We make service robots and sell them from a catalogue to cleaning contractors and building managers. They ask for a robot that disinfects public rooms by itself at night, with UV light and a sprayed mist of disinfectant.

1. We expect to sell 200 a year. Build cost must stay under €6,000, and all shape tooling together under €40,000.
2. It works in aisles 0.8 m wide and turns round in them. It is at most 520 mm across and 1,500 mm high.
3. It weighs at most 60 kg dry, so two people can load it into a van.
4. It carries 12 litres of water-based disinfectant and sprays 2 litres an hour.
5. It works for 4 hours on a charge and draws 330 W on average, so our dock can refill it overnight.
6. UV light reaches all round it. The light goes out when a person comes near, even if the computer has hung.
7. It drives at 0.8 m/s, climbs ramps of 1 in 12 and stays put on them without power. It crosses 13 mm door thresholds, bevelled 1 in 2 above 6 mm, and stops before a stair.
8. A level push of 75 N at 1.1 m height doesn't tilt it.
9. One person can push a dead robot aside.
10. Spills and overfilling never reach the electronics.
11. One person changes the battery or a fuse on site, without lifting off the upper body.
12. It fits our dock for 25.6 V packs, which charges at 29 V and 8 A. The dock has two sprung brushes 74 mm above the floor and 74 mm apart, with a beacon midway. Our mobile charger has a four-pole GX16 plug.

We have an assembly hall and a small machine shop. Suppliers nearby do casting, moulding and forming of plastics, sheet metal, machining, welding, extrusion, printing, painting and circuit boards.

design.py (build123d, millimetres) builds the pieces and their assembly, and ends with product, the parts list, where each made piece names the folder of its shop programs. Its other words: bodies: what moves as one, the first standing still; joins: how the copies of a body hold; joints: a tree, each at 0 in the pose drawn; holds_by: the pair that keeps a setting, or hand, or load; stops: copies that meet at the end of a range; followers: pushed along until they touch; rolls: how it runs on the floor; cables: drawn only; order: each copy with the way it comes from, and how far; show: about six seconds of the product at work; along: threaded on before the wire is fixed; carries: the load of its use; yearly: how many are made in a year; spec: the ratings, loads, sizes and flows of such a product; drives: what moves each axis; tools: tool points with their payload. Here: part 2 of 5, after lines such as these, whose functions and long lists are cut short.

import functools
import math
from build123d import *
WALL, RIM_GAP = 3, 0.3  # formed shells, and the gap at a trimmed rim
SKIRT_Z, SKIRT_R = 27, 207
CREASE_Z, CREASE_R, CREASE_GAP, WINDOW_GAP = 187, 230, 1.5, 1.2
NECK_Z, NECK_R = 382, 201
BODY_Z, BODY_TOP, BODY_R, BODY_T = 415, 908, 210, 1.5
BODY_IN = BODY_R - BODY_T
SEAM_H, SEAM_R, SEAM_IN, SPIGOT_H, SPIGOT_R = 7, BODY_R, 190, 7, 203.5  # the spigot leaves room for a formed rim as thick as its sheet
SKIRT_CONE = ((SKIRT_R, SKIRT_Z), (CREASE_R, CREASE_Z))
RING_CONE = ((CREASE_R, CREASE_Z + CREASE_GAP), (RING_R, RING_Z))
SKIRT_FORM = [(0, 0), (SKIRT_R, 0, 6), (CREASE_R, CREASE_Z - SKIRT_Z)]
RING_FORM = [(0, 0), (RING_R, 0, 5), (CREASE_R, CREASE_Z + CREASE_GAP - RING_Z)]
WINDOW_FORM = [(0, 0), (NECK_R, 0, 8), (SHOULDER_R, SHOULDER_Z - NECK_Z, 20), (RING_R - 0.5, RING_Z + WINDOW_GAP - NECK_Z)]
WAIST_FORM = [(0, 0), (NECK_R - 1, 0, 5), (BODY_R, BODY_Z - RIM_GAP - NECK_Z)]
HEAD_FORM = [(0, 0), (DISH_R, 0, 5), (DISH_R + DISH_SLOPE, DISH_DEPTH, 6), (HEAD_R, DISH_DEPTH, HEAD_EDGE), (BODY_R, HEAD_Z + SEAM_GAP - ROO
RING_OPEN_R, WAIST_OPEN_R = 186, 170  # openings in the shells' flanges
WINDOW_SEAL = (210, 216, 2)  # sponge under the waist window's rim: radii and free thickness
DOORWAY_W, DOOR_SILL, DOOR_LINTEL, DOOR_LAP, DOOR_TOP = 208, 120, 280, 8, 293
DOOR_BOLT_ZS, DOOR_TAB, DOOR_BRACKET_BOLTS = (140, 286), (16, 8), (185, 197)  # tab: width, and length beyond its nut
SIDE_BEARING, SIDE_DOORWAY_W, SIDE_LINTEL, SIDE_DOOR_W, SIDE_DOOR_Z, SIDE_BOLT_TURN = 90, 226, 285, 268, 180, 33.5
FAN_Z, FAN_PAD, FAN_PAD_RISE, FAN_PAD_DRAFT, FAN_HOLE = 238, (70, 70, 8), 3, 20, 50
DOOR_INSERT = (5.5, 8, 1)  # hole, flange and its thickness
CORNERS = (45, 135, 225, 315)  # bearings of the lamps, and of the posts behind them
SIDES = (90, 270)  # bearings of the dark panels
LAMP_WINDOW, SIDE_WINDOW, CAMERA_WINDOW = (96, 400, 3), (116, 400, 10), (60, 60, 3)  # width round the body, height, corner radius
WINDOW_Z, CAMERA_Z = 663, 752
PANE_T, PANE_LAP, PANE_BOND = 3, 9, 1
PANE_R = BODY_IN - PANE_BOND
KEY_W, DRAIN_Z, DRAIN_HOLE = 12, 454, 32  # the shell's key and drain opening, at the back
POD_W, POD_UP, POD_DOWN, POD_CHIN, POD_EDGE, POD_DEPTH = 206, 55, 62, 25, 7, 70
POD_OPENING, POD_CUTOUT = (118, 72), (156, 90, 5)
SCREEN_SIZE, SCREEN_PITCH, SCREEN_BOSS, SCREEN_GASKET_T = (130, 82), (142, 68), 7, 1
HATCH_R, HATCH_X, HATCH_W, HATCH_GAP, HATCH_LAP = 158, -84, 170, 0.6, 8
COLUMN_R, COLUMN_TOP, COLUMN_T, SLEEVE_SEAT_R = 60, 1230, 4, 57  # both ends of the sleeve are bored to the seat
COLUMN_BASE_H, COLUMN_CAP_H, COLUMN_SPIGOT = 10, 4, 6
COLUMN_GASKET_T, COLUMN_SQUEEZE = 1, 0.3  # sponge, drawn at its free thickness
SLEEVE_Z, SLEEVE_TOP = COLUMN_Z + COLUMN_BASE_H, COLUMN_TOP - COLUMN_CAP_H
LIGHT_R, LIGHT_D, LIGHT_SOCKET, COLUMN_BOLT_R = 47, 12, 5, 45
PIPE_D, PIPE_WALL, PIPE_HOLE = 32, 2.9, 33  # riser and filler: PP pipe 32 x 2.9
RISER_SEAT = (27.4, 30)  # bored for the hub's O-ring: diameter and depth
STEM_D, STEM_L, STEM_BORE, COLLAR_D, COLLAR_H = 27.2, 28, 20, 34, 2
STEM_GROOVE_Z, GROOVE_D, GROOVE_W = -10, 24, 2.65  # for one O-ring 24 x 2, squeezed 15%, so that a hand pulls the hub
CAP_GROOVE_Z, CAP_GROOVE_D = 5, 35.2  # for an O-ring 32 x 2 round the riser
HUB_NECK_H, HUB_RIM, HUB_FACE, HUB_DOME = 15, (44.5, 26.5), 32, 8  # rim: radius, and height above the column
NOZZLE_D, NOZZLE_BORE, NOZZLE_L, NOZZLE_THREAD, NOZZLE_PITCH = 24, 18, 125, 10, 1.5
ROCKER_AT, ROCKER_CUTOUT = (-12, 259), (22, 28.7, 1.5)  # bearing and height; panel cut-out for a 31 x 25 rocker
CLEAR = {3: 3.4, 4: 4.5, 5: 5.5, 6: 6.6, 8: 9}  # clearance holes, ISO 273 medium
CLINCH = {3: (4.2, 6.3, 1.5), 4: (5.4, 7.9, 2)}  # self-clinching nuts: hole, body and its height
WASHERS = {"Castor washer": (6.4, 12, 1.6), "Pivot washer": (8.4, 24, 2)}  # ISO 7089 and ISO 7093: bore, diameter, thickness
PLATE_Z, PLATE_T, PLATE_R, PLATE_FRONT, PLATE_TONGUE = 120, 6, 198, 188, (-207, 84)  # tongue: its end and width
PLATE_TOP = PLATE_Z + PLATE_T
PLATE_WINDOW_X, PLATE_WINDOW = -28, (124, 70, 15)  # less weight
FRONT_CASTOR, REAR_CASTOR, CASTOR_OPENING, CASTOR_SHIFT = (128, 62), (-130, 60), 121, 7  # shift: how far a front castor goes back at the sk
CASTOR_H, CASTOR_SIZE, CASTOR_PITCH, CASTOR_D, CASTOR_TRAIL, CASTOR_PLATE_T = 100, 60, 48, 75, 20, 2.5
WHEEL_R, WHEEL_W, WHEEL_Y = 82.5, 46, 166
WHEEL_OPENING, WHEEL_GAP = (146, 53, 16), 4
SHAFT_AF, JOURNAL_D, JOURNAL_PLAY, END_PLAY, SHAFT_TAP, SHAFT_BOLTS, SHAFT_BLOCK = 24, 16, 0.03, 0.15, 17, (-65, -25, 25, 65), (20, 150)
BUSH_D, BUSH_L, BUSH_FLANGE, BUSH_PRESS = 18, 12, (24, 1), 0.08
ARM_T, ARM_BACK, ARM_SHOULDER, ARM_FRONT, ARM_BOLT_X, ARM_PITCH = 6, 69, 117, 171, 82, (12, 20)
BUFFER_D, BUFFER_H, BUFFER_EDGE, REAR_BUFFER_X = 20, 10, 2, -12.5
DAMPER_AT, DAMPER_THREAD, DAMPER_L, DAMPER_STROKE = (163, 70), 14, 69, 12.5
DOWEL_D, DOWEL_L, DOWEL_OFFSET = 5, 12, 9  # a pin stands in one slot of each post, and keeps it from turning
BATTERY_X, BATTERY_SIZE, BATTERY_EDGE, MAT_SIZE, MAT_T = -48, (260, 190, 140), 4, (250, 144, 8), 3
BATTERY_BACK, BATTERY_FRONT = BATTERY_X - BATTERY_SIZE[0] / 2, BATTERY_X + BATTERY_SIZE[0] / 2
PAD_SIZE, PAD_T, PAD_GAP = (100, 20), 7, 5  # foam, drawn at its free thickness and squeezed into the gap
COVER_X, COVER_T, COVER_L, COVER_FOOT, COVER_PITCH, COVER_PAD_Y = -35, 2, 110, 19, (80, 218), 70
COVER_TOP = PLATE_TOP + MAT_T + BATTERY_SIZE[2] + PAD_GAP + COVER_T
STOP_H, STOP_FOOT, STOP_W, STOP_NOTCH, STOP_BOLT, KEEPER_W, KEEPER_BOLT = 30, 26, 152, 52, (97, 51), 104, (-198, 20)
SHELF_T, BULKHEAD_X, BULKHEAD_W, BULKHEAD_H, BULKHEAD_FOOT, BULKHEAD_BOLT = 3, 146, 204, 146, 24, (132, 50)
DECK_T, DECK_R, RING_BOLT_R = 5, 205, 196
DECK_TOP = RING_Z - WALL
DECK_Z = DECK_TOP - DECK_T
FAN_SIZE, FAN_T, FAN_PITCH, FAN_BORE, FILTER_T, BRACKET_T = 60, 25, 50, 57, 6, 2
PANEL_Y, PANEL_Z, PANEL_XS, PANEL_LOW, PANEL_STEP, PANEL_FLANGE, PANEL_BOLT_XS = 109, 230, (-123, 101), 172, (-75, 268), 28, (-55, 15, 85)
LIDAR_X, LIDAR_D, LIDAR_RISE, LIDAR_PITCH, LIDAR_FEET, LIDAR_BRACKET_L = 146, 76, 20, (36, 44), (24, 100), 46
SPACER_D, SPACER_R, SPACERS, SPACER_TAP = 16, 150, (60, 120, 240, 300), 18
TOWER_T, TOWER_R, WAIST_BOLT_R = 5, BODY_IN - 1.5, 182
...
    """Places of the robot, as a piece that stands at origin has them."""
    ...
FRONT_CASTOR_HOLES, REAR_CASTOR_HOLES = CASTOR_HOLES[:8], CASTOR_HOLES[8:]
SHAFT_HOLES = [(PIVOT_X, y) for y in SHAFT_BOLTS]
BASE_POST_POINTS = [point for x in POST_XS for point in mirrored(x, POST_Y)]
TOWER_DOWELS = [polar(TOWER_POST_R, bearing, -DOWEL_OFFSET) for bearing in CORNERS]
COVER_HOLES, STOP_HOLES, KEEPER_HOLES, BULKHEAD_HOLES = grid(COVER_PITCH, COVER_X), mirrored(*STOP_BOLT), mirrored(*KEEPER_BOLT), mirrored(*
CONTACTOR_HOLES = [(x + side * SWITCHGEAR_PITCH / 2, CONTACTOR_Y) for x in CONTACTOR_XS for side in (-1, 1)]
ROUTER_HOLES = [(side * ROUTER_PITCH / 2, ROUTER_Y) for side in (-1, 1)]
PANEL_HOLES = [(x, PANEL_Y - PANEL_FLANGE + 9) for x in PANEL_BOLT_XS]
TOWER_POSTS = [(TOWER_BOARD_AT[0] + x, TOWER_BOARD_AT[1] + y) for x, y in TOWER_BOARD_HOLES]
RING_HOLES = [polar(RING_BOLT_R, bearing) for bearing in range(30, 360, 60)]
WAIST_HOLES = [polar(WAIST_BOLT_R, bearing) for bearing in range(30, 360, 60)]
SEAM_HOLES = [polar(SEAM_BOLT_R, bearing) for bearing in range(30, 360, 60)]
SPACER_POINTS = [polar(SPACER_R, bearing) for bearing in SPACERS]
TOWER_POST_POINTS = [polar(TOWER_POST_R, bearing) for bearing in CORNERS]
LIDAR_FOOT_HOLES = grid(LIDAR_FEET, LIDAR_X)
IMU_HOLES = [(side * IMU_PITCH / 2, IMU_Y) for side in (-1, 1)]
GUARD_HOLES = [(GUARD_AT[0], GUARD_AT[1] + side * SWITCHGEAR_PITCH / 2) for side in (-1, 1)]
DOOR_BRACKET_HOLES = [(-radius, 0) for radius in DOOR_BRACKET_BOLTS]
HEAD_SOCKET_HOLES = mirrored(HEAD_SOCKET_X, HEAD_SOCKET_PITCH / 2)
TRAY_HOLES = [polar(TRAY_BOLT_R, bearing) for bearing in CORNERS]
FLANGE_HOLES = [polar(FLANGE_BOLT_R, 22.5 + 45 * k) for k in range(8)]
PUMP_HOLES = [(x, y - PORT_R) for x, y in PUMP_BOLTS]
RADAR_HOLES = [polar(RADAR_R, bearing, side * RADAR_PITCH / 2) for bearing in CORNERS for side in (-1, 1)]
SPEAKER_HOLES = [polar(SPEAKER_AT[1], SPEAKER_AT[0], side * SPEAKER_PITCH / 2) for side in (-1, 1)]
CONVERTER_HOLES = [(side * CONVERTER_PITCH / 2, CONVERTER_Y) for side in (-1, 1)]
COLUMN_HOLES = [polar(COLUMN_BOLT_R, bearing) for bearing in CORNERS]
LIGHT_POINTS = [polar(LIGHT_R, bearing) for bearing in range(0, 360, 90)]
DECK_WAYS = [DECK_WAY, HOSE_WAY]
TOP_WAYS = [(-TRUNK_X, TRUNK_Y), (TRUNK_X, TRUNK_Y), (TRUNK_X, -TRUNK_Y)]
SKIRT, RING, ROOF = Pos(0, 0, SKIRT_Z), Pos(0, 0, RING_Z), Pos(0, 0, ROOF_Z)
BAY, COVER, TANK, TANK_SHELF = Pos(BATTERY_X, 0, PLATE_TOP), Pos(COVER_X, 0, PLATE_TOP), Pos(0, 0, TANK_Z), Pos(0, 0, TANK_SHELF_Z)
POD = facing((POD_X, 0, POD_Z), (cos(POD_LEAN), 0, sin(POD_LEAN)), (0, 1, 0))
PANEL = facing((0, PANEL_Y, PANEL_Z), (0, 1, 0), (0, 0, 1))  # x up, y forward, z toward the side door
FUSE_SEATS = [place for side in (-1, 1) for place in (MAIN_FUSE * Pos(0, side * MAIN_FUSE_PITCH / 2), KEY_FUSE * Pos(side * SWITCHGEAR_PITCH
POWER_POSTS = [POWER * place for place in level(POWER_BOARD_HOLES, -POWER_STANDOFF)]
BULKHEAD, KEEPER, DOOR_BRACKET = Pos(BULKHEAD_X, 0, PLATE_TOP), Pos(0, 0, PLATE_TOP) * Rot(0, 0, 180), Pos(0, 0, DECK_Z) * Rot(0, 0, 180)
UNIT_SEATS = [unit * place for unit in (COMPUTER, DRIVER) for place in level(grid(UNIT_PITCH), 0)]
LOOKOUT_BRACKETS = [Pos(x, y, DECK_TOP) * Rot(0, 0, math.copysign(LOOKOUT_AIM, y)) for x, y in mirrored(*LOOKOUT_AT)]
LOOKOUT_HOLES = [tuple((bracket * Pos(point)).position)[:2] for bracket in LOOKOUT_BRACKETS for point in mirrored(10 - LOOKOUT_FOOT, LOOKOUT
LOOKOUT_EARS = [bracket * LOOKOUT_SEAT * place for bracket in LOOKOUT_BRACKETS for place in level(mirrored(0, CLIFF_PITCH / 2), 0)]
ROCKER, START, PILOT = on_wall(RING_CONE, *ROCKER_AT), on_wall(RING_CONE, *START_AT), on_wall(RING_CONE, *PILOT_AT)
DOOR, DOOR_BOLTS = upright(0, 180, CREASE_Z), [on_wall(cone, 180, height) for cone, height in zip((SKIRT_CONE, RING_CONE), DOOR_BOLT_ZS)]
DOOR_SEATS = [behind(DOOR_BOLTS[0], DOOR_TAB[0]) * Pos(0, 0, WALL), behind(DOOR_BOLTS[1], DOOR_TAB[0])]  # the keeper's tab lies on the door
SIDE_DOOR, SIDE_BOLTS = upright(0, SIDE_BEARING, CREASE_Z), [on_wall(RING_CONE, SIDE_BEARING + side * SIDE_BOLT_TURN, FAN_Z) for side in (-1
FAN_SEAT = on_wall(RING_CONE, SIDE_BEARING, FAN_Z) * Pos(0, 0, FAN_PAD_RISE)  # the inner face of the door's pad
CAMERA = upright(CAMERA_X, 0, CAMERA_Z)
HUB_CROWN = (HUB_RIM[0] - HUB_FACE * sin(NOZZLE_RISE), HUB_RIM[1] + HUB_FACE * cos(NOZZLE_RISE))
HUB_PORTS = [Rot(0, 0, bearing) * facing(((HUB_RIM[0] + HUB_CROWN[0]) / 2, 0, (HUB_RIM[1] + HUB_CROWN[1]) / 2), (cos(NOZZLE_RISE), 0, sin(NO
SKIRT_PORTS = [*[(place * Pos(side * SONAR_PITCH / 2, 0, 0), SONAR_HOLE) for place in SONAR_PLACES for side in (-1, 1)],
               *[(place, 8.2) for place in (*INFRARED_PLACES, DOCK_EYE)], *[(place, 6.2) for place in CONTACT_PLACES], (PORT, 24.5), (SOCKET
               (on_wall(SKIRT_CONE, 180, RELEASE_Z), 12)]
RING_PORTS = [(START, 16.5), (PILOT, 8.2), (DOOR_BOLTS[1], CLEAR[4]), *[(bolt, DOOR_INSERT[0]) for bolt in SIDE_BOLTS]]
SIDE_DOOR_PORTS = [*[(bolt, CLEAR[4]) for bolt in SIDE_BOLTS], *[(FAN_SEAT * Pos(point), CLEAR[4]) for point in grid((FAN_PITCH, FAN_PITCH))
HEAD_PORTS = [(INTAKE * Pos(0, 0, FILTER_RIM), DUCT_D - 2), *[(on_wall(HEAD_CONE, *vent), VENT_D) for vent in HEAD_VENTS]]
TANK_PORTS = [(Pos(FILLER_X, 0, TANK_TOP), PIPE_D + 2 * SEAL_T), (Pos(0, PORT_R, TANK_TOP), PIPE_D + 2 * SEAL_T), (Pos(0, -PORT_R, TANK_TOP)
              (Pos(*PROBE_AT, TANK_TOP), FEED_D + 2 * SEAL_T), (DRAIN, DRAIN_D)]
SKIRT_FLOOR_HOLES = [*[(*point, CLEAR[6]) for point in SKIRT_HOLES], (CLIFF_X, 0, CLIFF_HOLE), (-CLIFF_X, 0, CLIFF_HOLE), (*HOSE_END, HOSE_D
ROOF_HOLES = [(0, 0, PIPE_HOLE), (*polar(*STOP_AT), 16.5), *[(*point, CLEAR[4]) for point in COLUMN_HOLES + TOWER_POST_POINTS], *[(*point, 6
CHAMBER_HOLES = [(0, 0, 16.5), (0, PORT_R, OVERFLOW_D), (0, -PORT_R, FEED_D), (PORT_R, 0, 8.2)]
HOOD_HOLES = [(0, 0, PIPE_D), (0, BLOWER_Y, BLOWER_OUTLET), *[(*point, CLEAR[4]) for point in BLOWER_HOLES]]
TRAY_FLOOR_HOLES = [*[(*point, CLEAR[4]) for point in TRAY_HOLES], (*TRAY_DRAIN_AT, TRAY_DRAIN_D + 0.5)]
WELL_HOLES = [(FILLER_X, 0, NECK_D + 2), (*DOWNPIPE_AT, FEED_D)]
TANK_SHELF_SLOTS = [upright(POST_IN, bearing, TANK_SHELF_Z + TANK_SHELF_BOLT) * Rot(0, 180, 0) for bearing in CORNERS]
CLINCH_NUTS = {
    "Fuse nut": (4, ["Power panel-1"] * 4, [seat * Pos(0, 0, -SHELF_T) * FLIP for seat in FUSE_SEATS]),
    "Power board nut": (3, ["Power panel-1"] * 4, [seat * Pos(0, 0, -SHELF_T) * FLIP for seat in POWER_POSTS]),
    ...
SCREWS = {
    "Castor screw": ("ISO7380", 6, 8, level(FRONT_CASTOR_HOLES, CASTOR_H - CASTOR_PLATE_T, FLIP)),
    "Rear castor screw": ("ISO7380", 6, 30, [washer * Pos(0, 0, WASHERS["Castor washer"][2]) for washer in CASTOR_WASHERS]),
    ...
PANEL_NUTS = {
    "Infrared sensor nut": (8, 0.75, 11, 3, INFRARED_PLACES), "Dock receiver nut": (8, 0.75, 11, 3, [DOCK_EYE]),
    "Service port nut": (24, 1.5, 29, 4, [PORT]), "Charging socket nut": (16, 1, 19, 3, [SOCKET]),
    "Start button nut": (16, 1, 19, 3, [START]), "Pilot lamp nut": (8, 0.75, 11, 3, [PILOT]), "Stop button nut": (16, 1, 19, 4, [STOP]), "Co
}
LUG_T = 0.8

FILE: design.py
def make_battery_mat():
    """The battery slides in on it."""
    with BuildPart() as mat:
        with BuildSketch():
            RectangleRounded(*MAT_SIZE)
            with Locations((PLATE_WINDOW_X - BATTERY_X, 0)):
                RectangleRounded(*PLATE_WINDOW, mode=Mode.SUBTRACT)
            with Locations(*[(x - BATTERY_X, y) for x, y in SHAFT_HOLES + REAR_CASTOR_HOLES]):  # over the screws' tips
                Circle(4, mode=Mode.SUBTRACT)
        extrude(amount=MAT_T)
    return mat.part


def make_pressure_pad():
    """Self-adhesive foam, with a slip film on its free face."""
    with BuildPart() as pad:
        with BuildSketch():
            RectangleRounded(*PAD_SIZE, 3)
        extrude(amount=PAD_T)
    return pad.part


def make_battery_cover():
    """A strap over the battery's middle, which guides it and holds it down with two pads. Before it a hand reaches the plugs of computer and driver."""
    inside, high = BATTERY_SIZE[1] / 2 + 1, COVER_TOP - COVER_T - PLATE_TOP
    toe = inside + COVER_T + COVER_FOOT
    with BuildPart() as cover:
        extrude(Plane.YZ * bent([(-toe, 0), (-inside, 0), (-inside, high), (inside, high), (inside, 0), (toe, 0)], COVER_T), COVER_L / 2, both=True)
        with Locations(*within(COVER, level(COVER_HOLES, PLATE_TOP))):
            Hole(CLEAR[5] / 2, 5)
    return cover.part


def make_battery_stop():
    """Before the battery; its notch lets a driver reach the lower screws of the units behind it."""
    with BuildPart() as stop:
        extrude(Plane.XZ * bent([(0, STOP_H), (0, 0), (STOP_FOOT, 0)], COVER_T), STOP_W / 2, both=True)
        Box(8 * COVER_T, STOP_NOTCH, STOP_H, align=RISING, mode=Mode.SUBTRACT)
        with Locations(*[(x - BATTERY_FRONT, y) for x, y in STOP_HOLES]):
            Hole(CLEAR[5] / 2)
    return stop.part


def door_tab(seat, origin, height):
    """The radius and height, from origin, of the point at that height on the face of a tab that the door is screwed to."""
    face = Plane(origin.inverse() * seat)
    point = face.origin + face.y_dir * ((height - seat.position.Z) / face.y_dir.Z)
    return (point.X, point.Z)


def make_battery_keeper():
    """Presses the battery forward with a pad, and takes the door's lower screw. Its origin lies on the robot's axis."""
    back, tab = PAD_GAP - BATTERY_BACK, DOOR_TAB[0] / 2
    heel, tip = (door_tab(DOOR_SEATS[0], KEEPER, height) for height in (PLATE_TOP, DOOR_BOLT_ZS[0] + DOOR_TAB[1]))
    side = [(back, KEEPER_W / 2), (back + 10, KEEPER_W / 2), (heel[0] - 8, 3 * tab), (heel[0] - 8, tab), (tip[0] + 1, tab)]
    with BuildPart() as keeper:
        extrude(Plane.XZ * bent([(back, STOP_H), (back, 0), heel, tip], COVER_T), KEEPER_W / 2, both=True)
        extrude(outline(*[(x, -y) for x, y in side], *reversed(side)), STOP_H, (0, 0, 1), mode=Mode.INTERSECT)
        with Locations(*within(KEEPER, level(KEEPER_HOLES, PLATE_TOP))):
            Hole(CLEAR[5] / 2, 5)
        with Locations(KEEPER.inverse() * DOOR_SEATS[0]):
            Hole(CLINCH[4][0] / 2, 5)
    return keeper.part


def make_bulkhead():
    """Carries computer and motor driver, whose screws face the door through the battery's bay."""
    with BuildPart() as bulkhead:
        extrude(Plane.XZ * bent([(-BULKHEAD_FOOT, 0), (SHELF_T, 0), (SHELF_T, BULKHEAD_H)], SHELF_T), BULKHEAD_W / 2, both=True)
        with Locations(*within(BULKHEAD, UNIT_SEATS)):
            Hole(CLINCH[4][0] / 2, SHELF_T + 1)
        with Locations(*within(BULKHEAD, level(BULKHEAD_HOLES, PLATE_TOP))):
            Hole(CLEAR[5] / 2, SHELF_T + 1)
    return bulkhead.part


def make_deck():
    """A closed roof over the power parts."""
    with BuildPart() as deck:
        with BuildSketch():
            Circle(DECK_R)
            for diameter, holes in ((CLEAR[5], BASE_POST_POINTS), (CLEAR[8], SPACER_POINTS), (GROMMET_HOLE, DECK_WAYS), (TRUNK_SOCKET_D + 0.5, [TRUNK_SOCKET_AT]),
                                    (4, RING_HOLES + PANEL_HOLES + CONTACTOR_HOLES + ROUTER_HOLES + LIDAR_FOOT_HOLES + IMU_HOLES + LOOKOUT_HOLES + GUARD_HOLES + DOOR_BRACKET_HOLES)):
                with Locations(*holes):
                    Circle(diameter / 2, mode=Mode.SUBTRACT)
        extrude(amount=DECK_T)
    return deck.part


def make_power_panel():
    """Carries both fuses and the power board upright, so that lids, blades and plugs pull toward the side door. Its face lies on z = 0, and x points up."""
    (back, front), step = PANEL_XS, PANEL_STEP[0]
    low, shoulder, top = (height - PANEL_Z for height in (PANEL_LOW, PANEL_STEP[1], DECK_Z))
    with BuildPart() as panel:
        extrude(Plane.XZ * bent([(top, -PANEL_FLANGE), (top, 0), (low, 0)], SHELF_T), -back, both=True)
        extrude(outline((low, back, 4), (shoulder, back, 4), (shoulder, step, 6), (top, step), (top, front), (low, front, 4)), PANEL_FLANGE, (0, 0, -1), mode=Mode.INTERSECT)
        for thread, seats in ((4, FUSE_SEATS), (3, POWER_POSTS)):
            with Locations(*within(PANEL, seats)):
                Hole(CLINCH[thread][0] / 2, SHELF_T + 1)
        with Locations(*within(PANEL, level(PANEL_HOLES, DECK_Z))):
            Hole(CLEAR[4] / 2, SHELF_T + 1)
    return panel.part


def make_lidar_bracket():
    top, toe, under = LIDAR_D / 2, LIDAR_FEET[1] / 2 + 8, LIDAR_RISE - BRACKET_T
    with BuildPart() as bracket:
        extrude(Plane.YZ * bent([(-toe, 0), (2 - top, 0), (2 - top, under), (top - 2, under), (top - 2, 0), (toe, 0)], BRACKET_T), LIDAR_BRACKET_L / 2, both=True)
        with Locations(*grid(LIDAR_PITCH)):
            Hole(CLEAR[3] / 2)
        with Locations(*grid(LIDAR_FEET)):
            Hole(CLEAR[4] / 2)
    return bracket.part


def make_door_bracket():
    """Hangs under the deck, and takes the door's upper screw. Its origin lies on the robot's axis."""
    heel, tip = (door_tab(DOOR_SEATS[1], DOOR_BRACKET, height) for height in (DECK_Z, DOOR_BOLT_ZS[1] - DOOR_TAB[1]))
    with BuildPart() as bracket:
        extrude(Plane.XZ * bent([tip, heel, (DOOR_BRACKET_BOLTS[0] - 7, 0)], BRACKET_T), DOOR_TAB[0] / 2, both=True)
        with Locations(DOOR_BRACKET.inverse() * DOOR_SEATS[1]):
            Hole(CLINCH[4][0] / 2, 3)
        with Locations(*within(DOOR_BRACKET, level(DOOR_BRACKET_HOLES, DECK_Z))):
            Hole(CLEAR[4] / 2, 3)
    return bracket.part


def make_lookout_bracket():
    """Leans a cliff sensor toward the floor ahead, under the lidar's scan."""
    with BuildPart() as bracket:
        extrude(Plane.XZ * bent([(-LOOKOUT_FOOT, 0), (0, 0), polar(LOOKOUT_REACH + 8, LOOKOUT_TILT)], BRACKET_T), LOOKOUT_W / 2, both=True)
        with Locations(*within(LOOKOUT_BRACKETS[0], LOOKOUT_EARS[:2])):
            Hole(CLINCH[3][0] / 2, 3)
        with Locations(*within(LOOKOUT_BRACKETS[0], level(LOOKOUT_HOLES[:2], DECK_TOP))):
            Hole(CLEAR[4] / 2, 3)
    return bracket.part


SPACER_L = BODY_Z - DECK_TOP


def make_waist_spacer():
    with BuildPart() as spacer:
        Cylinder(SPACER_D / 2, SPACER_L, align=RISING)
        chamfer(spacer.edges().filter_by(GeomType.CIRCLE), 0.5)
        with Locations(Pos(0, 0, SPACER_L), FLIP):
            Cylinder(8 / 2, SPACER_TAP, align=HANGING, mode=Mode.SUBTRACT)
            Cylinder(6.8 / 2, SPACER_TAP + 3, align=HANGING, mode=Mode.SUBTRACT)
    return spacer.part


def tower_disc():
    with BuildSketch() as disc:
        Circle(TOWER_R)
        with Locations(*[polar(BODY_IN - LAND_PLAY - LAND_R, bearing) for bearing in LANDS]):
            Circle(LAND_R)
    return disc.sketch


def make_tower_floor():
    with BuildPart() as floor:
        with BuildSketch():
            add(tower_disc())
            with Locations((4.8 - BODY_R, 0)):  # key for the body shell
                Rectangle(9, KEY_W)
            for diameter, holes in ((CLEAR[5], TOWER_POST_POINTS), (CLEAR[8], SPACER_POINTS), (GROMMET_HOLE, TOP_WAYS[:1]), (TRAY_DRAIN_D + 0.5, [TRAY_DRAIN_AT]),
                                    (DOWEL_D, TOWER_DOWELS), (4, WAIST_HOLES + TRAY_HOLES)):
                with Locations(*holes):
                    Circle(diameter / 2, mode=Mode.SUBTRACT)
        extrude(amount=TOWER_T)
    return floor.part


def make_top_plate():
    with BuildPart() as plate:
        with BuildSketch():
            add(tower_disc())
            for bearing, window in ((0, CAMERA_WINDOW), *[(side, SIDE_WINDOW) for side in SIDES]):  # the panes pass here as the shell comes down
                with Locations(Rot(0, 0, bearing) * Pos(BODY_R, 0)):
                    Rectangle(40, window[0] + 2 * PANE_LAP + 4, mode=Mode.SUBTRACT)
            Circle(PANE_R - PANE_T - 0.5)
            for diameter, holes in ((2 * CHAMBER_HOLE_R, [(0, 0)]), (PIPE_D + 2 * SEAL_T, [(FILLER_X, 0)]), (CLEAR[5], TOWER_POST_POINTS), (GROMMET_HOLE, TOP_WAYS),
                                    (FEED_D + 2, [DOWNPIPE_AT]), (4, FLANGE_HOLES + SEAM_HOLES + SPEAKER_HOLES + CONVERTER_HOLES + HEAD_SOCKET_HOLES), (3, RADAR_HOLES + TOWER_POSTS)):
                with Locations(*holes):
                    Circle(diameter / 2, mode=Mode.SUBTRACT)
        extrude(amount=TOWER_T)
    return plate.part


PILLAR_STUD_PROFILE = [(2, -PILLAR_STUD), (2.5, 0.5 - PILLAR_STUD), (2.5, -2), (1.9, -2), (1.9, 0)]


def make_head_pillar():
    """Its stud screws the top plate to a post, and it carries the head's roof."""
    with BuildPart() as pillar:
        with BuildSketch():
            RegularPolygon(PILLAR_AF / 2, 6, major_radius=False)
        extrude(amount=PILLAR_L)
        revolve(half_section((0, -PILLAR_STUD), *PILLAR_STUD_PROFILE, (0, 0)), Axis.Z)
        with Locations((0, 0, PILLAR_L)):
            Cylinder(4 / 2, PILLAR_TAP, align=HANGING, mode=Mode.SUBTRACT)
            Cylinder(3.3 / 2, PILLAR_TAP + 2, align=HANGING, mode=Mode.SUBTRACT)
    return pillar.part


# ================================================================ shells
def skirt_openings():
    """Where the wheels and castors pass the skirt's floor."""
    with BuildSketch() as openings:
        with Locations(*mirrored(FRONT_CASTOR[0] - CASTOR_SHIFT / 2, FRONT_CASTOR[1])):
            SlotCenterToCenter(CASTOR_SHIFT, CASTOR_OPENING)
        with Locations(*mirrored(*REAR_CASTOR)):
            Circle(CASTOR_OPENING / 2)
        for x, y in (FRONT_CASTOR, REAR_CASTOR):  # each pair has one opening
            with Locations((x, 0)):
                Rectangle(CASTOR_SIZE, 2 * y)
        fillet(openings.vertices().filter_by(lambda v: 1 < abs(v.Y) < CASTOR_SIZE / 2), 5)
        with Locations((0, WHEEL_Y), (0, -WHEEL_Y)):
            RectangleRounded(*WHEEL_OPENING)
    return openings.sketch


def doorway(origin, bearing=180, width=DOORWAY_W, sill=DOOR_SILL, lintel=DOOR_LINTEL):
    """What a door's opening takes from a shell that stands at origin."""
    with BuildPart() as opening:
        with Locations(origin.inverse() * Rot(0, 0, bearing) * Pos(SKIRT_R, 0, sill)):
            Box(60, width, lintel - sill, align=RISING)
    return opening.part


def make_skirt():
    with BuildPart() as skirt:
        revolve(cup(SKIRT_FORM), Axis.Z)
        revolve(cup(SKIRT_FORM, WALL, 1), Axis.Z, mode=Mode.SUBTRACT)
        extrude(skirt_openings(), WALL + 1, both=True, mode=Mode.SUBTRACT)
        add(doorway(SKIRT), mode=Mode.SUBTRACT)
        for x, y, diameter in SKIRT_FLOOR_HOLES:
            with Locations((x, y, 0)):
                Hole(diameter / 2, 2 * WALL)
        for place, diameter in SKIRT_PORTS:
            with Locations(SKIRT.inverse() * place):
                Hole(diameter / 2, 3 * WALL)
    return skirt.part


def flanged_ring(form, opening, holes):
    """A formed cup, of whose floor only a flange is left."""
    with BuildPart() as ring:
        revolve(cup(form), Axis.Z)
        revolve(cup(form, WALL, 1), Axis.Z, mode=Mode.SUBTRACT)
        Hole(opening, 2 * WALL)
        with Locations(*holes):
            Hole(CLEAR[4] / 2, 2 * WALL)
    return ring.part

def make_base_ring():
    with BuildPart() as ring:
        add(flanged_ring(RING_FORM, RING_OPEN_R, RING_HOLES))
        add(doorway(RING), mode=Mode.SUBTRACT)
        add(doorway(RING, SIDE_BEARING, SIDE_DOORWAY_W, CREASE_Z, SIDE_LINTEL), mode=Mode.SUBTRACT)
        for place, diameter in RING_PORTS:
            with Locations(RING.inverse() * place):
                Hole(diameter / 2, 3 * WALL)
        with BuildSketch(RING.inverse() * ROCKER):
            RectangleRounded(*ROCKER_CUTOUT)
        extrude(amount=3 * WALL, both=True, mode=Mode.SUBTRACT)
    return ring.part


def make_waist_window():
    """Smoked, and clear all round to the infrared of the lidar and the cliff sensors."""
    return flanged_ring(WINDOW_FORM, WAIST_OPEN_R, WAIST_HOLES)


def door_drum(offset):
    """The two cones of the base, so far outside their faces, about the door's y axis."""
    low, middle, high = DOOR_SILL - 40, CREASE_Z + CREASE_GAP / 2, DOOR_TOP + 30
    line = beside([(radius_at(cone, z), z - CREASE_Z) for cone, z in ((SKIRT_CONE, low), (SKIRT_CONE, middle), (RING_CONE, high))], -offset)
    with BuildPart() as drum:
        revolve(outline((0, line[0][1]), *line, (0, line[-1][1])), Axis.Y)
    return drum.part


def make_service_door():
    """Its origin lies on the robot's axis at the crease, with z outward."""
    low = DOOR_SILL - DOOR_LAP
    with BuildPart() as door:
        add(door_drum(WALL))
        add(door_drum(0), mode=Mode.SUBTRACT)
        with Locations((0, (low + DOOR_TOP) / 2 - CREASE_Z, 0)):
            Box(DOORWAY_W + 2 * DOOR_LAP, DOOR_TOP - low, 2 * CREASE_R, align=RISING, mode=Mode.INTERSECT)
        with Locations(*within(DOOR, DOOR_BOLTS)):
            Hole(CLEAR[4] / 2, 2 * WALL)
    return door.part


def side_door_drum(offset):
    """The same, with the flat pad for the fan."""
    width, height, corner = FAN_PAD
    spread = offset * (1 - sin(FAN_PAD_DRAFT)) / cos(FAN_PAD_DRAFT)
    with BuildPart() as pad:
        with BuildSketch(Plane.XY.offset(offset)):
            RectangleRounded(width + 2 * spread, height + 2 * spread, corner + spread)
        extrude(amount=-14, taper=-FAN_PAD_DRAFT)
        fillet(pad.edges().group_by(Axis.Z)[-1], WALL + offset)
    with BuildPart() as drum:
        add(door_drum(offset))
        add(SIDE_DOOR.inverse() * FAN_SEAT * pad.part)
    return drum.part


def make_side_door():
    """Its origin lies on the robot's axis at the crease, with z outward."""
    with BuildPart() as door:
        add(side_door_drum(WALL))
        add(side_door_drum(0), mode=Mode.SUBTRACT)
        with Locations((0, (SIDE_DOOR_Z + DOOR_TOP) / 2 - CREASE_Z, 0)):
            Box(SIDE_DOOR_W, DOOR_TOP - SIDE_DOOR_Z, 2 * CREASE_R, align=RISING, mode=Mode.INTERSECT)
        for place, diameter in SIDE_DOOR_PORTS:
            with Locations(SIDE_DOOR.inverse() * place):
                Hole(diameter / 2, 2 * WALL)
    return door.part


def make_waist_ring():
    return flanged_ring(WAIST_FORM, WAIST_OPEN_R, WAIST_HOLES)


BODY_OPENINGS = [*[(bearing, WINDOW_Z, LAMP_WINDOW) for bearing in CORNERS], *[(bearing, WINDOW_Z, SIDE_WINDOW) for bearing in SIDES], (0, CAMERA_Z, CAMERA_WINDOW),
                 (180, DRAIN_Z, (DRAIN_HOLE, DRAIN_HOLE + 8, 12)), (180, BODY_Z, (KEY_W + 0.6, 2 * TOWER_T + 0.6, 0.5))]


def rolled_opening(size, radius):
    """What an opening of that width, height and corner radius takes from a sheet rolled to the radius: its sides point at the axis."""
    width, height, corner = size
    chord = 2 * math.tan(width / (2 * radius))
    with BuildPart() as wedge:
        for reach in (radius - 16, radius + 4):
            with BuildSketch(upright(reach, 0, 0)):
                RectangleRounded(chord * reach, height, corner)
        loft()
    return wedge.part


def make_body_shell():
    with BuildPart() as shell:
        Cylinder(BODY_R, BODY_TOP - BODY_Z, align=RISING)
        Hole(BODY_IN)
        for bearing, height, size in BODY_OPENINGS:
            with Locations(Rot(0, 0, bearing) * Pos(0, 0, height - BODY_Z)):
                add(rolled_opening(size, BODY_R), mode=Mode.SUBTRACT)
    return shell.part


def pane(window):
    """Bonded behind a window of the body shell. Its origin lies on the robot's axis."""
    width, height, corner = window
    with BuildPart() as glazing:
        Cylinder(PANE_R, height + 4 * PANE_LAP)
        Hole(PANE_R - PANE_T)
        add(rolled_opening((width + 2 * PANE_LAP, height + 2 * PANE_LAP, corner), BODY_R), mode=Mode.INTERSECT)
    return glazing.part


def make_side_panel():
    return pane(SIDE_WINDOW)


def make_camera_window():
    return pane(CAMERA_WINDOW)


def make_seam_ring():
    with BuildPart() as ring:
        revolve(half_section((SEAM_IN, 0), (SEAM_R, 0), (SEAM_R, SEAM_H), (SPIGOT_R, SEAM_H), (SPIGOT_R, SEAM_H + SPIGOT_H - 1), (SPIGOT_R - 1, SEAM_H + SPIGOT_H), (SEAM_IN, SEAM_H + SPIGOT_H)), Axis.Z)
        with Locations(*SEAM_HOLES):
            Hole(CLEAR[4] / 2)
    return ring.part


@functools.cache
def head_body(inset=0, past=0):
    """All that lies inside the head's outer face by inset. The front has a leaning flat for the screen pod."""
    with BuildPart() as head:
        revolve(cup(HEAD_FORM, inset, past), Axis.Z)
        flat = Plane(ROOF.inverse() * POD).offset(-WALL - max(inset, 0))
        split(bisect_by=flat, keep=Keep.BOTTOM)
    return head.part


def hatch_outline(margin):
    with BuildSketch() as hatch:
        Circle(HATCH_R + margin)
        with Locations((HATCH_X + margin, 0)):
            Rectangle(HATCH_R, HATCH_W + 2 * margin, align=(Align.MAX, Align.CENTER), mode=Mode.INTERSECT)
        fillet(hatch.vertices().filter_by(lambda v: abs(v.Y) > 1), 12 + margin)
    return hatch.sketch


def make_head_shell():
    with BuildPart() as head:
        add(head_body())
        add(head_body(WALL, 1), mode=Mode.SUBTRACT)
        extrude(hatch_outline(0), WALL + 1, both=True, mode=Mode.SUBTRACT)
        for x, y, diameter in ROOF_HOLES:
            with Locations((x, y, 0)):
                Hole(diameter / 2, 2 * WALL)
        for place, diameter in HEAD_PORTS:
            with Locations(ROOF.inverse() * place):
                Hole(diameter / 2, 3 * WALL)
        with BuildSketch(ROOF.inverse() * POD):
            RectangleRounded(*POD_CUTOUT)
        extrude(amount=-30, mode=Mode.SUBTRACT)
    return head.part


def pod_block(inset):
    low = -POD_DOWN + inset * (1 - sin(POD_CHIN)) / cos(POD_CHIN)
    with BuildPart() as block:
        extrude(Plane.YZ * outline((POD_UP - inset, -inset), (low, -inset), (low - (POD_DEPTH - inset) * math.tan(math.radians(POD_CHIN)), -POD_DEPTH), (POD_UP - inset, -POD_DEPTH)),
                POD_W / 2 - inset, both=True)
        fillet(block.edges().filter_by(lambda edge: edge.center().Z > 1 - POD_DEPTH), POD_EDGE - inset)
    return block.part


def make_screen_pod():
    """Its origin is the middle of the screen's opening, on the face."""
    with BuildPart() as pod:
        add(pod_block(0))
        add(pod_block(WALL), mode=Mode.SUBTRACT)
        add(POD.inverse() * ROOF * head_body(-0.15), mode=Mode.SUBTRACT)
        with BuildSketch():
            RectangleRounded(*POD_OPENING, 2)
        extrude(amount=-WALL, mode=Mode.SUBTRACT)
        with Locations(*level(grid(SCREEN_PITCH), -WALL)):  # bosses for the screen
            Cylinder(4, SCREEN_BOSS, align=HANGING)
        with Locations(*level(grid(SCREEN_PITCH), 1.5 - WALL)):
            Cylinder(2.3 / 2, SCREEN_BOSS + 2, align=HANGING, mode=Mode.SUBTRACT)
    return pod.part


def make_screen_gasket():
    with BuildPart() as gasket:
        with BuildSketch():
            RectangleRounded(*SCREEN_SIZE, 2)
            RectangleRounded(*POD_OPENING, 2, mode=Mode.SUBTRACT)
        extrude(amount=SCREEN_GASKET_T)
    return gasket.part


def make_filler_hatch():
    with BuildPart() as hatch:
        extrude(hatch_outline(-HATCH_GAP), WALL)
        with Locations((HATCH_X - 26, HATCH_W / 2 - 34)):  # finger hole
            Hole(9)
    return hatch.part


def make_hatch_ledge():
    """Bonded under the roof all round; what runs in past the hatch drips from it into the filler well."""
    with BuildPart() as ledge:
        with BuildSketch():
            add(hatch_outline(HATCH_LAP))
            add(hatch_outline(-HATCH_LAP / 2 - 1), mode=Mode.SUBTRACT)
        extrude(amount=WALL)
    return ledge.part


CONTACT_PROFILE = [(2.4, -18), (3, -17.4), (3, -2), (2.3, -2), (2.3, 0), (11, 0), (11, 3), (10, 4)]


def make_charging_contact():
    """Meets a sprung brush of the dock."""
    with BuildPart() as contact:
        revolve(half_section((0, CONTACT_PROFILE[0][1]), *CONTACT_PROFILE, (0, CONTACT_PROFILE[-1][1])), Axis.Z)
    return contact.part


# ================================================================ lamp niches
def make_reflector():
    """A back, two splayed wings and two end flaps. Its origin is the middle of the face on the post."""
    back, t = REFLECTOR_BACK / 2, REFLECTOR_T
    tip = back + REFLECTOR_DEPTH / math.tan(math.radians(REFLECTOR_WING))
    half, root = REFLECTOR_H / 2, back - 2
    with BuildPart() as reflector:
        extrude(Plane.XZ * bent([(-tip, REFLECTOR_DEPTH), (-back, 0), (back, 0), (tip, REFLECTOR_DEPTH)], t), half - 2 * t, both=True)
        extrude(Plane.YZ * bent([(-half, 6), (-half, 0), (half, 0), (half, 6)], t), root, both=True)
        with BuildSketch(Plane.XZ.offset(half - t), Plane.XZ.offset(-half)):  # the flaps follow the body shell, and close the niche
            add(outline((-root, 6), (root, 6), (tip, REFLECTOR_DEPTH - 2), (tip, 60), (-tip, 60), (-tip, REFLECTOR_DEPTH - 2)))
            with Locations((0, -POST_OUT)):
                Circle(TOWER_R - 0.5, mode=Mode.INTERSECT)
        extrude(amount=t)
        for end in (-1, 1):
            with Locations((0, LAMP_Z - WINDOW_Z + end * HOLDER_BOLT, 0)):
                Hole(CLEAR[4] / 2, 3)
            with Locations((end * LAMP_LEAD_V, LAMP_Z - WINDOW_Z + end * (LAMP_L + HOLDER_T) / 2, 0)):  # for the holder's spigot
                Hole(HOLDER_SPIGOT[0] / 2 + 0.2, 3)
    return reflector.part


# ================================================================ liquid and mist
def tank_block(width, corner, low, high, edge):
    """A rounded square that turns its sides to the posts."""
    with BuildPart() as block:
        with BuildSketch(Plane.XY.offset(low)):
            RectangleRounded(width, width, corner, rotation=45)
        extrude(amount=high - low)
        fillet(block.edges().filter_by(Axis.Z, reverse=True), edge)
    return block.part


def tank_body(inset=0):
    radius, rise = TANK_PUNT
    punt = beside([(0, rise), (radius - rise, rise, 10), (radius, 0, 10), (radius + 20, 0)], inset)
    with BuildPart() as body:
        add(tank_block(TANK_W - 2 * inset, TANK_CORNER - inset, inset, TANK_H - inset, TANK_EDGE - inset))
        dish = [*punt, (radius + 20, -1), (0, -1)]  # stiffens floor and top, and leaves room for the tray's screws
        revolve(half_section(*dish), Axis.Z, mode=Mode.SUBTRACT)
        revolve(half_section(*[(r, TANK_H - z, *corner) for r, z, *corner in dish]), Axis.Z, mode=Mode.SUBTRACT)
        split(bisect_by=Plane.YZ.offset(inset - TANK_FLAT), keep=Keep.TOP)
    return body.part


def make_tank():
    with BuildPart() as tank:
        add(tank_body())
        add(tank_body(TANK_WALL), mode=Mode.SUBTRACT)
        for place, diameter in TANK_PORTS:
            with Locations(TANK.inverse() * place):
                Hole(diameter / 2, 2 * TANK_WALL)
    return tank.part


def drafted(floor, height, inset):
    """A block with 5 degrees of draft and a round lower edge, from the height inset up."""
    with BuildPart() as body:
        extrude(Pos(0, 0, inset) * floor, height - inset, (0, 0, 1), taper=-5)
        fillet(body.edges().group_by(Axis.Z)[0], 5 - inset)
    return body.part


def tray_body(inset=0, past=0):
    reach, width, corner = TRAY_LOBE
    nose, back, side = (TRAY_W / 2 - inset) * math.sqrt(2), inset - reach, width / 2 - inset
    half = [(0, nose, TRAY_CORNER - inset), (side - nose, side, corner + inset), (back, side, corner - inset)]
    return drafted(outline((nose, 0, TRAY_CORNER - inset), *half, *[(x, -y, r) for x, y, r in reversed(half)]), TRAY_H + past, inset)


def well_body(inset=0, past=0):
    return drafted(hatch_outline(WELL_MARGIN - inset), WELL_H + past, inset)


def pan(body, wall, holes):
    with BuildPart() as formed:
        add(body())
        add(body(wall, 1), mode=Mode.SUBTRACT)
        for x, y, diameter in holes:
            with Locations((x, y, 0)):
                Hole(diameter / 2, 2 * wall)
    return formed.part


def make_drip_tray():
    """Takes a leak of the tank and what the filler well sends down, and drains to the floor."""
    return pan(tray_body, TRAY_T, TRAY_FLOOR_HOLES)


def make_filler_well():
    """Welded round the filler neck. Its rim stands round the hatch's ledge, so spills and what drains off the roof go down its pipe."""
    return pan(well_body, WELL_T, WELL_HOLES)


def make_tank_shelf():
    """Holds the tank down, and carries the pump and the camera."""
    camera_z = CAMERA_Z - TANK_SHELF_Z
    with BuildPart() as shelf:
        Cylinder(PORT_R + 32, SHELF_T, align=RISING)
        for bearing in CORNERS:
            extrude(Rot(0, 0, bearing) * (Plane.XZ * bent([(PORT_R, 0), (POST_IN, 0), (POST_IN, TANK_FLANGE_H)], SHELF_T)), TANK_ARM / 2, both=True)
        extrude(Plane.XZ * bent([(PORT_R, 0), (CAMERA_X, 0), (CAMERA_X, camera_z + CAMERA_SIZE / 2)], SHELF_T), CAMERA_SIZE / 2 + 2, both=True)
        for y, diameter in ((PORT_R, PIPE_D), (-PORT_R, FEED_D)):  # clear of the seals
            with Locations((0, y, 0)):
                Hole(diameter / 2 + SEAL_T + 4)
        with Locations(*PUMP_HOLES):
            Hole(CLINCH[4][0] / 2)
        with Locations(*within(TANK_SHELF, TANK_SHELF_SLOTS)):
            Hole(CLEAR[4] / 2, 2 * SHELF_T)
        with Locations(TANK_SHELF.inverse() * CAMERA):
            Hole(12 / 2, 2 * SHELF_T)
            with GridLocations(CAMERA_PITCH, 0, 2, 1):
                Hole(CLEAR[3] / 2, 2 * SHELF_T)
    return shelf.part


def flanged_bowl(section, holes):
    with BuildPart() as bowl:
        revolve(Plane.XZ * section, Axis.Z)
        for x, y, diameter in [*holes, *[(*point, CLEAR[4]) for point in FLANGE_HOLES]]:
            with Locations((x, y, 0)):
                Hole(diameter / 2, 2 * CHAMBER_H)
    return bowl.part


def make_mist_chamber():
    return flanged_bowl(strip(CHAMBER_FORM, WALL), CHAMBER_HOLES)


def make_mist_hood():
    return flanged_bowl(strip(HOOD_FORM, -WALL), HOOD_HOLES)


def make_chamber_gasket():
    with BuildPart() as gasket:
        with BuildSketch():
            Circle(FLANGE_R)
            Circle(CHAMBER_R + 3, mode=Mode.SUBTRACT)
            with Locations(*FLANGE_HOLES):
                Circle(CLEAR[4] / 2, mode=Mode.SUBTRACT)
        extrude(amount=GASKET_T)
    return gasket.part


def make_blower_gasket():
    with BuildPart() as gasket:
        with BuildSketch():
            RectangleRounded(*BLOWER_FLANGE)
            Circle(BLOWER_OUTLET / 2, mode=Mode.SUBTRACT)
            with Locations((-BLOWER_PITCH / 2, 0), (BLOWER_PITCH / 2, 0)):
                Circle(CLEAR[4] / 2, mode=Mode.SUBTRACT)
        extrude(amount=GASKET_T)
    return gasket.part


def pipe(diameter, wall, length):
    with BuildPart() as tube:
        Cylinder(diameter / 2, length, align=RISING)
        Hole(diameter / 2 - wall)
    return tube.part


def pipe_taper(diameter, wall):
    """From a pipe's end inward: the lead-in that finds its seal."""
    return [(diameter / 2 - 0.6 * wall, 0), (diameter / 2, 2 * wall)]


def spigot_pipe(diameter, wall, length):
    """A pipe with a lead-in at its lower end."""
    with BuildPart() as tube:
        revolve(half_section((diameter / 2 - wall, 0), *pipe_taper(diameter, wall), (diameter / 2, length), (diameter / 2 - wall, length)), Axis.Z)
    return tube.part


FEED_Z, DIP_TOP = TANK_SHELF_TOP + PUMP_PORTS[1] - PUMP_INSERT, TANK_SHELF_TOP + PUMP_PORTS[0] + PUMP_INSERT
RISER_L, FILLER_L, OVERFLOW_L = COLUMN_TOP - RISER_Z, FILLER_TOP - FILLER_Z, OVERFLOW_TOP - OVERFLOW_Z
DOWNPIPE_L = WELL_Z + WELL_T - DOWNPIPE_Z
FEED_L, DIP_L, WEEP_Z = CHAMBER_Z + WALL + 8 - FEED_Z, DIP_TOP - DIP_Z, CHAMBER_Z + WALL + 5 - OVERFLOW_Z


# The riser's mouth, from the top down: outside a lead-in for the column's O-ring; inside one for the hub's, and its seat
RISER_EDGE = [(PIPE_D / 2 - 0.8, RISER_L), (PIPE_D / 2, RISER_L - 2)]
RISER_MOUTH = [(RISER_SEAT[0] / 2 + 0.7, RISER_L), (RISER_SEAT[0] / 2, RISER_L - 2), (RISER_SEAT[0] / 2, RISER_L - RISER_SEAT[1]), (PIPE_D / 2 - PIPE_WALL - 0.2, RISER_L - RISER_SEAT[1] - 1.5)]


def make_riser():
    with BuildPart() as riser:
        add(pipe(PIPE_D, PIPE_WALL, RISER_L))
        revolve(half_section((0, RISER_L), *RISER_MOUTH, (0, RISER_MOUTH[-1][1])), Axis.Z, mode=Mode.SUBTRACT)
        revolve(half_section(*RISER_EDGE, (PIPE_D / 2, RISER_L)), Axis.Z, mode=Mode.SUBTRACT)
    return riser.part


def make_filler_pipe():
    """Its guide in the top plate leads it into the funnel of its seal."""
    return pipe(PIPE_D, PIPE_WALL, FILLER_L)


def make_feed_pipe():
    return spigot_pipe(FEED_D, FEED_WALL, FEED_L)


def make_dip_pipe():
    """Drawn with the end that goes into the pump down."""
    return spigot_pipe(FEED_D, FEED_WALL, DIP_L)


def make_downpipe():
    """From the filler well to the drip tray; its narrow bore passes no more than the tray's drain does."""
    return pipe(FEED_D, FEED_WALL, DOWNPIPE_L)


def make_intake_duct():
    """The blower draws through it from the filter in the head's left side, and not past the boards."""
    return pipe(DUCT_D, DUCT_WALL, DUCT_L)


def make_overflow_pipe():
    """Its top sets the level over the discs, and its weep hole empties the chamber once the pump stops."""
    with BuildPart() as standpipe:
        add(spigot_pipe(OVERFLOW_D, OVERFLOW_WALL, OVERFLOW_L))
        with Locations(upright(OVERFLOW_D / 2, 0, WEEP_Z)):
            Hole(WEEP_D / 2, 2 * OVERFLOW_WALL)
    return standpipe.part


# Filler neck, from its lower end up: a socket for the pipe, and an M42 x 2 thread for the cap
NECK_OUTSIDE = [(NECK_D / 2 + 0.5, 0), (NECK_D / 2 + 1, 0.5), (NECK_D / 2 + 1, NECK_H - NECK_THREAD - 4), (NECK_D / 2 - 1.5, NECK_H - NECK_THREAD - 4),
                (NECK_D / 2 - 1.5, NECK_H - NECK_THREAD), (NECK_D / 2, NECK_H - NECK_THREAD), (NECK_D / 2, NECK_H - 1.4), (NECK_D / 2 - 1.4, NECK_H)]
NECK_INSIDE = [(PIPE_D / 2 + 0.55, 0), (PIPE_D / 2 + 0.05, 0.5), (PIPE_D / 2 + 0.05, NECK_SOCKET), (14, NECK_SOCKET), (14, NECK_H - 10), (16.5, NECK_H)]


def make_filler_neck():
    with BuildPart() as neck:
        revolve(half_section(*NECK_OUTSIDE, *reversed(NECK_INSIDE)), Axis.Z)
    return neck.part


def column_end_profile(height):
    """From the outer face up: the flange, and the spigot in the sleeve."""
    spigot = SLEEVE_SEAT_R - 0.05
    return [(COLUMN_R - 0.5, 0), (COLUMN_R, 0.5), (COLUMN_R, height), (spigot, height), (spigot, height + COLUMN_SPIGOT - 0.5), (spigot - 0.5, height + COLUMN_SPIGOT)]


def column_end(height):
    with BuildPart() as disc:
        revolve(half_section((PIPE_HOLE / 2, 0), *column_end_profile(height), (PIPE_HOLE / 2, height + COLUMN_SPIGOT)), Axis.Z)
    return disc.part


def make_column_base():
    with BuildPart() as base:
        add(column_end(COLUMN_BASE_H))
        with Locations(*LIGHT_POINTS):
            Hole(LIGHT_D / 2 + 0.1)
        with Locations(*COLUMN_HOLES):
            Hole(4 / 2)
    return base.part


def make_column_cap():
    """Drawn with its top face down."""
    with BuildPart() as cap:
        add(column_end(COLUMN_CAP_H))
        with Locations(*level(LIGHT_POINTS, COLUMN_CAP_H + COLUMN_SPIGOT)):
            Hole(LIGHT_D / 2 + 0.1, LIGHT_SOCKET)
        with Locations((0, 0, CAP_GROOVE_Z)):
            Cylinder(CAP_GROOVE_D / 2, GROOVE_W, mode=Mode.SUBTRACT)
    return cap.part


SLEEVE_L, SLEEVE_SEAT_L = SLEEVE_TOP - SLEEVE_Z, COLUMN_SPIGOT + 1


def make_column_sleeve():
    with BuildPart() as sleeve:
        add(pipe(2 * COLUMN_R, COLUMN_T, SLEEVE_L))
        with Locations(Pos(0, 0, SLEEVE_L), FLIP):
            Cylinder(SLEEVE_SEAT_R, SLEEVE_SEAT_L, align=HANGING, mode=Mode.SUBTRACT)
    return sleeve.part


def make_column_gasket():
    """Keeps what stands on the roof from the holes under the column."""
    with BuildPart() as gasket:
        with BuildSketch():
            Circle(COLUMN_R - 0.5)
            for diameter, holes in ((PIPE_HOLE, [(0, 0)]), (LIGHT_D + 0.2, LIGHT_POINTS), (CLEAR[4], COLUMN_HOLES)):
                with Locations(*holes):
                    Circle(diameter / 2, mode=Mode.SUBTRACT)
        extrude(amount=COLUMN_GASKET_T)
    return gasket.part


HUB_BORE_TOP, HUB_PORT_DEPTH, HUB_PASSAGE = 36, 14, (16, 36)  # passage: diameter, and depth from the face
HUB_STEM_PROFILE = [(STEM_D / 2 - 1, -STEM_L), (STEM_D / 2, 2 - STEM_L), (STEM_D / 2, 0), (COLLAR_D / 2, 0), (COLLAR_D / 2, COLLAR_H), (STEM_D / 2, COLLAR_H + 4), (STEM_D / 2, HUB_NECK_H),
                    (HUB_RIM[0], HUB_RIM[1] - 2), HUB_RIM]


def make_nozzle_hub():
    """Pushed into the riser on an O-ring. Each nozzle stands square to its conical face."""
    with BuildPart() as hub:
        with BuildSketch(Plane.XZ):
            with BuildLine():
                top = (0, HUB_CROWN[1] + HUB_DOME)
                Polyline(top, (0, -STEM_L), *HUB_STEM_PROFILE, HUB_CROWN)
                TangentArc(top, HUB_CROWN, tangent=(1, 0))
            make_face()
            with Locations((STEM_D / 2, STEM_GROOVE_Z)):
                Rectangle(STEM_D - GROOVE_D, GROOVE_W, mode=Mode.SUBTRACT)
        revolve(axis=Axis.Z)
        revolve(half_section((0, -STEM_L), (STEM_BORE / 2, -STEM_L), (STEM_BORE / 2, HUB_BORE_TOP), (0, HUB_BORE_TOP + 0.3 * STEM_BORE)), Axis.Z, mode=Mode.SUBTRACT)
        with Locations(*HUB_PORTS):  # M24 x 1.5; the nozzles tighten on the threads' ends
            Hole(NOZZLE_D / 2, NOZZLE_THREAD)
            Hole((NOZZLE_D - NOZZLE_PITCH) / 2, HUB_PORT_DEPTH)
            Hole(HUB_PASSAGE[0] / 2, HUB_PASSAGE[1])
    return hub.part


def make_nozzle():
    with BuildPart() as nozzle:
        add(pipe(NOZZLE_D, (NOZZLE_D - NOZZLE_BORE) / 2, NOZZLE_L))
        chamfer(nozzle.edges().filter_by(GeomType.CIRCLE).group_by(SortBy.RADIUS)[-1], 1)
    return nozzle.part


# ================================================================ boards
def bare_board(size, holes):
    with BuildPart() as board:
        with BuildSketch():
            RectangleRounded(*size, BOARD_CORNER)
            with Locations(*holes):
                Circle(3.2 / 2, mode=Mode.SUBTRACT)
        extrude(amount=BOARD_T)
    return board.part


def make_power_board():
    return bare_board(POWER_BOARD, POWER_BOARD_HOLES)


def make_tower_board():
    return bare_board(TOWER_BOARD, TOWER_BOARD_HOLES)


# ================================================================ standard parts
HEADS = {"ISO4762": {4: (7, 4, 3), 5: (8.5, 5, 4), 6: (10, 6, 5), 8: (13, 8, 6)},  # diameter, height, key
         "ISO7380": {3: (5.7, 1.65, 2), 4: (7.6, 2.2, 2.5), 5: (9.5, 2.75, 3), 6: (10.5, 3.3, 4), 8: (14, 4.4, 5)},
         "TAPPING": {2.9: (5.5, 2.4, 2)}}


@functools.cache
def standard_screw(standard, thread, length):
    across, high, key = HEADS[standard][thread]
    r, lead = across / 2, min(0.12 * thread, 0.6)
    crown = [(r, 0.9 * high), (0.9 * r, high)] if standard == "ISO4762" else [(r, 0.15 * high), (0.9 * r, 0.4 * high), (0.68 * r, 0.75 * high), (0.46 * r + 0.1, high)]
    point = [(0.3, -length), (thread / 2, 0.8 * thread - length)] if standard == "TAPPING" else [(thread / 2 - lead, -length), (thread / 2, lead - length)]
    with BuildPart() as screw:
        revolve(half_section((0, -length), *point, (thread / 2, 0), (r, 0), *crown, (0, high)), Axis.Z)
        with BuildSketch(Plane.XY.offset(high)):
            RegularPolygon(key / 2, 6, major_radius=False)
        extrude(amount=-0.55 * high, mode=Mode.SUBTRACT)
    return screw.part


def make_screw(use):
    return standard_screw(*SCREWS[use][:3])


@functools.cache
def hexagon_nut(thread, flats, height):
    with BuildPart() as nut:
        with BuildSketch():
            RegularPolygon(flats / 2, 6, major_radius=False)
            Circle(thread / 2, mode=Mode.SUBTRACT)
        extrude(amount=height)
    return nut.part


def make_panel_nut(use):
    thread, _, flats, height, _ = PANEL_NUTS[use]
    return hexagon_nut(thread, flats, height)


def lock_nut(thread, flats, height, overall):
    """ISO 10511, with a nylon insert."""
    with BuildPart() as nut:
        add(hexagon_nut(thread, flats, height))
        with Locations((0, 0, height)):
            Cone(0.47 * flats, 0.4 * flats, overall - height, align=RISING)
        Hole(thread / 2)
    return nut.part


def make_fan_nut():
    return lock_nut(4, 7, 3.2, 5)


def make_terminal_nut():
    return lock_nut(6, 10, 5.2, 7)


@functools.cache
def clinch_nut(thread):
    hole, across, height = CLINCH[thread]
    with BuildPart() as nut:
        Cylinder(across / 2, height, align=RISING)
        Cylinder(hole / 2, 0.9, align=HANGING)
        Hole(thread / 2)
    return nut.part


def make_clinch_nut(use):
    return clinch_nut(CLINCH_NUTS[use][0])


def make_washer(use):
    bore, diameter, thickness = WASHERS[use]
    with BuildPart() as washer:
        Cylinder(diameter / 2, thickness, align=RISING)
        Hole(bore / 2)
    return washer.part


def make_door_insert():
    """Pressed in from behind, so that its screw draws its flange against the wall; the flange's face lies on z = 0."""
    hole, flange, thickness = DOOR_INSERT
    with BuildPart() as insert:
        Cylinder(flange / 2, thickness, align=HANGING)
        Cylinder(hole / 2 + 0.04, WALL - 0.2, align=RISING)
        Hole(4 / 2)
    return insert.part


def make_window_seal():
    inner, outer, thickness = WINDOW_SEAL
    with BuildPart() as seal:
        Cylinder(outer, thickness, align=RISING)
        Hole(inner)
    return seal.part


def make_tray_seal():
    with BuildPart() as seal:
        Cylinder(7 / 2, TRAY_SEAL_T, align=RISING)
        Hole(4.1 / 2)
    return seal.part


LUG_NECK, LUG_REACH, LUG_BARREL = 11, 21.5, 4

def make_ring_terminal():
    """M6; its wire leaves along x."""
    with BuildPart() as terminal:
        with BuildSketch():
            Circle(12 / 2)
            Rectangle(LUG_NECK - 0.2, 0.85 * LUG_BARREL, align=(Align.MIN, Align.CENTER))
            Circle(6.4 / 2, mode=Mode.SUBTRACT)
        extrude(amount=LUG_T)
        with BuildSketch(Plane.YZ.offset(LUG_NECK - 0.8)), Locations((0, LUG_BARREL / 2)):
            Circle(LUG_BARREL / 2)
            Circle(LUG_BARREL / 2 - LUG_T, mode=Mode.SUBTRACT)
        extrude(amount=4.8)
    return terminal.part


def make_ring_terminal_sleeve():
    with BuildPart() as sleeve:
        with BuildSketch(Plane.YZ.offset(LUG_NECK)), Locations((0, LUG_BARREL / 2)):
            Circle(4.9 / 2)
            Circle(LUG_BARREL / 2 + 0.03, mode=Mode.SUBTRACT)
        extrude(amount=LUG_REACH - LUG_NECK)
    return sleeve.part


STANDOFFS = {"Skirt standoff": (6, PLATE_Z - SKIRT_Z - WALL, 6, 10), "Waist standoff": (4, BODY_Z - NECK_Z - WALL, 8, 7),  # thread, length, stud, across flats
             "Cliff sensor standoff": (3, PLATE_Z - CLIFF_Z, 6, 5.5), "Power board standoff": (3, POWER_STANDOFF, 6, 5.5), "Tower board standoff": (3, TOWER_STANDOFF, 6, 5.5)}


def make_standoff(use):
    """Male and female; the stud points to -z."""
    thread, length, stud, flats = STANDOFFS[use]
    with BuildPart() as standoff:
        with BuildSketch():
            RegularPolygon(flats / 2, 6, major_radius=False)
        extrude(amount=length)
        Cylinder(thread / 2, stud, align=HANGING)
        with Locations((0, 0, length)):
            Hole(thread / 2, min(length - 1.5, 2.5 * thread))
    return standoff.part


def make_slot_nut():
    """Slot 5, M4; its shoulders lie on z = 0, and it slides along y. The sprung ball that keeps it where it is set is left out."""
    half = [(2.7, -3.7), (4, -2.4), (4, 0), (2.4, 0), (2.4, 0.8)]
    with BuildPart() as nut:
        extrude(Plane.XZ * outline(*half, *[(-x, z) for x, z in reversed(half)]), 11.5 / 2, both=True)
        Hole(4 / 2)
    return nut.part


def make_pivot_bush():
    with BuildPart() as bush:
        Cylinder(BUSH_FLANGE[0] / 2, BUSH_FLANGE[1], align=RISING)
        Cylinder((BUSH_D + BUSH_PRESS) / 2, BUSH_L - BUSH_FLANGE[1], align=HANGING)
        Hole(JOURNAL_D / 2 + 0.02)
    return bush.part


def make_rubber_buffer(height):
    with BuildPart() as buffer:
        Cylinder(BUFFER_D / 2, height, align=RISING)
        fillet(buffer.edges().sort_by(Axis.Z)[-1], BUFFER_EDGE)
        Cylinder(6 / 2, PLATE_T, align=HANGING)
    return buffer.part


DAMPER_GAP, DAMPER_ROD = PLATE_Z - CASTOR_H - ARM_T, 4.8


def make_damper():
    """Threaded all along; its lower face lies on z = 0. Its oil, valve and return spring are left out."""
    guide = DAMPER_ROD / 2 + 0.05
    with BuildPart() as damper:
        revolve(half_section((guide, 0), (DAMPER_THREAD / 2, 0), (DAMPER_THREAD / 2, DAMPER_L), (0, DAMPER_L), (0, DAMPER_STROKE + 8), (5, DAMPER_STROKE + 8), (5, 4), (guide, 4)), Axis.Z)
        with Locations((0, 0, DAMPER_L)):  # for the screwdriver that sets it
            Box(DAMPER_THREAD, 2, 2, align=HANGING, mode=Mode.SUBTRACT)
    return damper.part
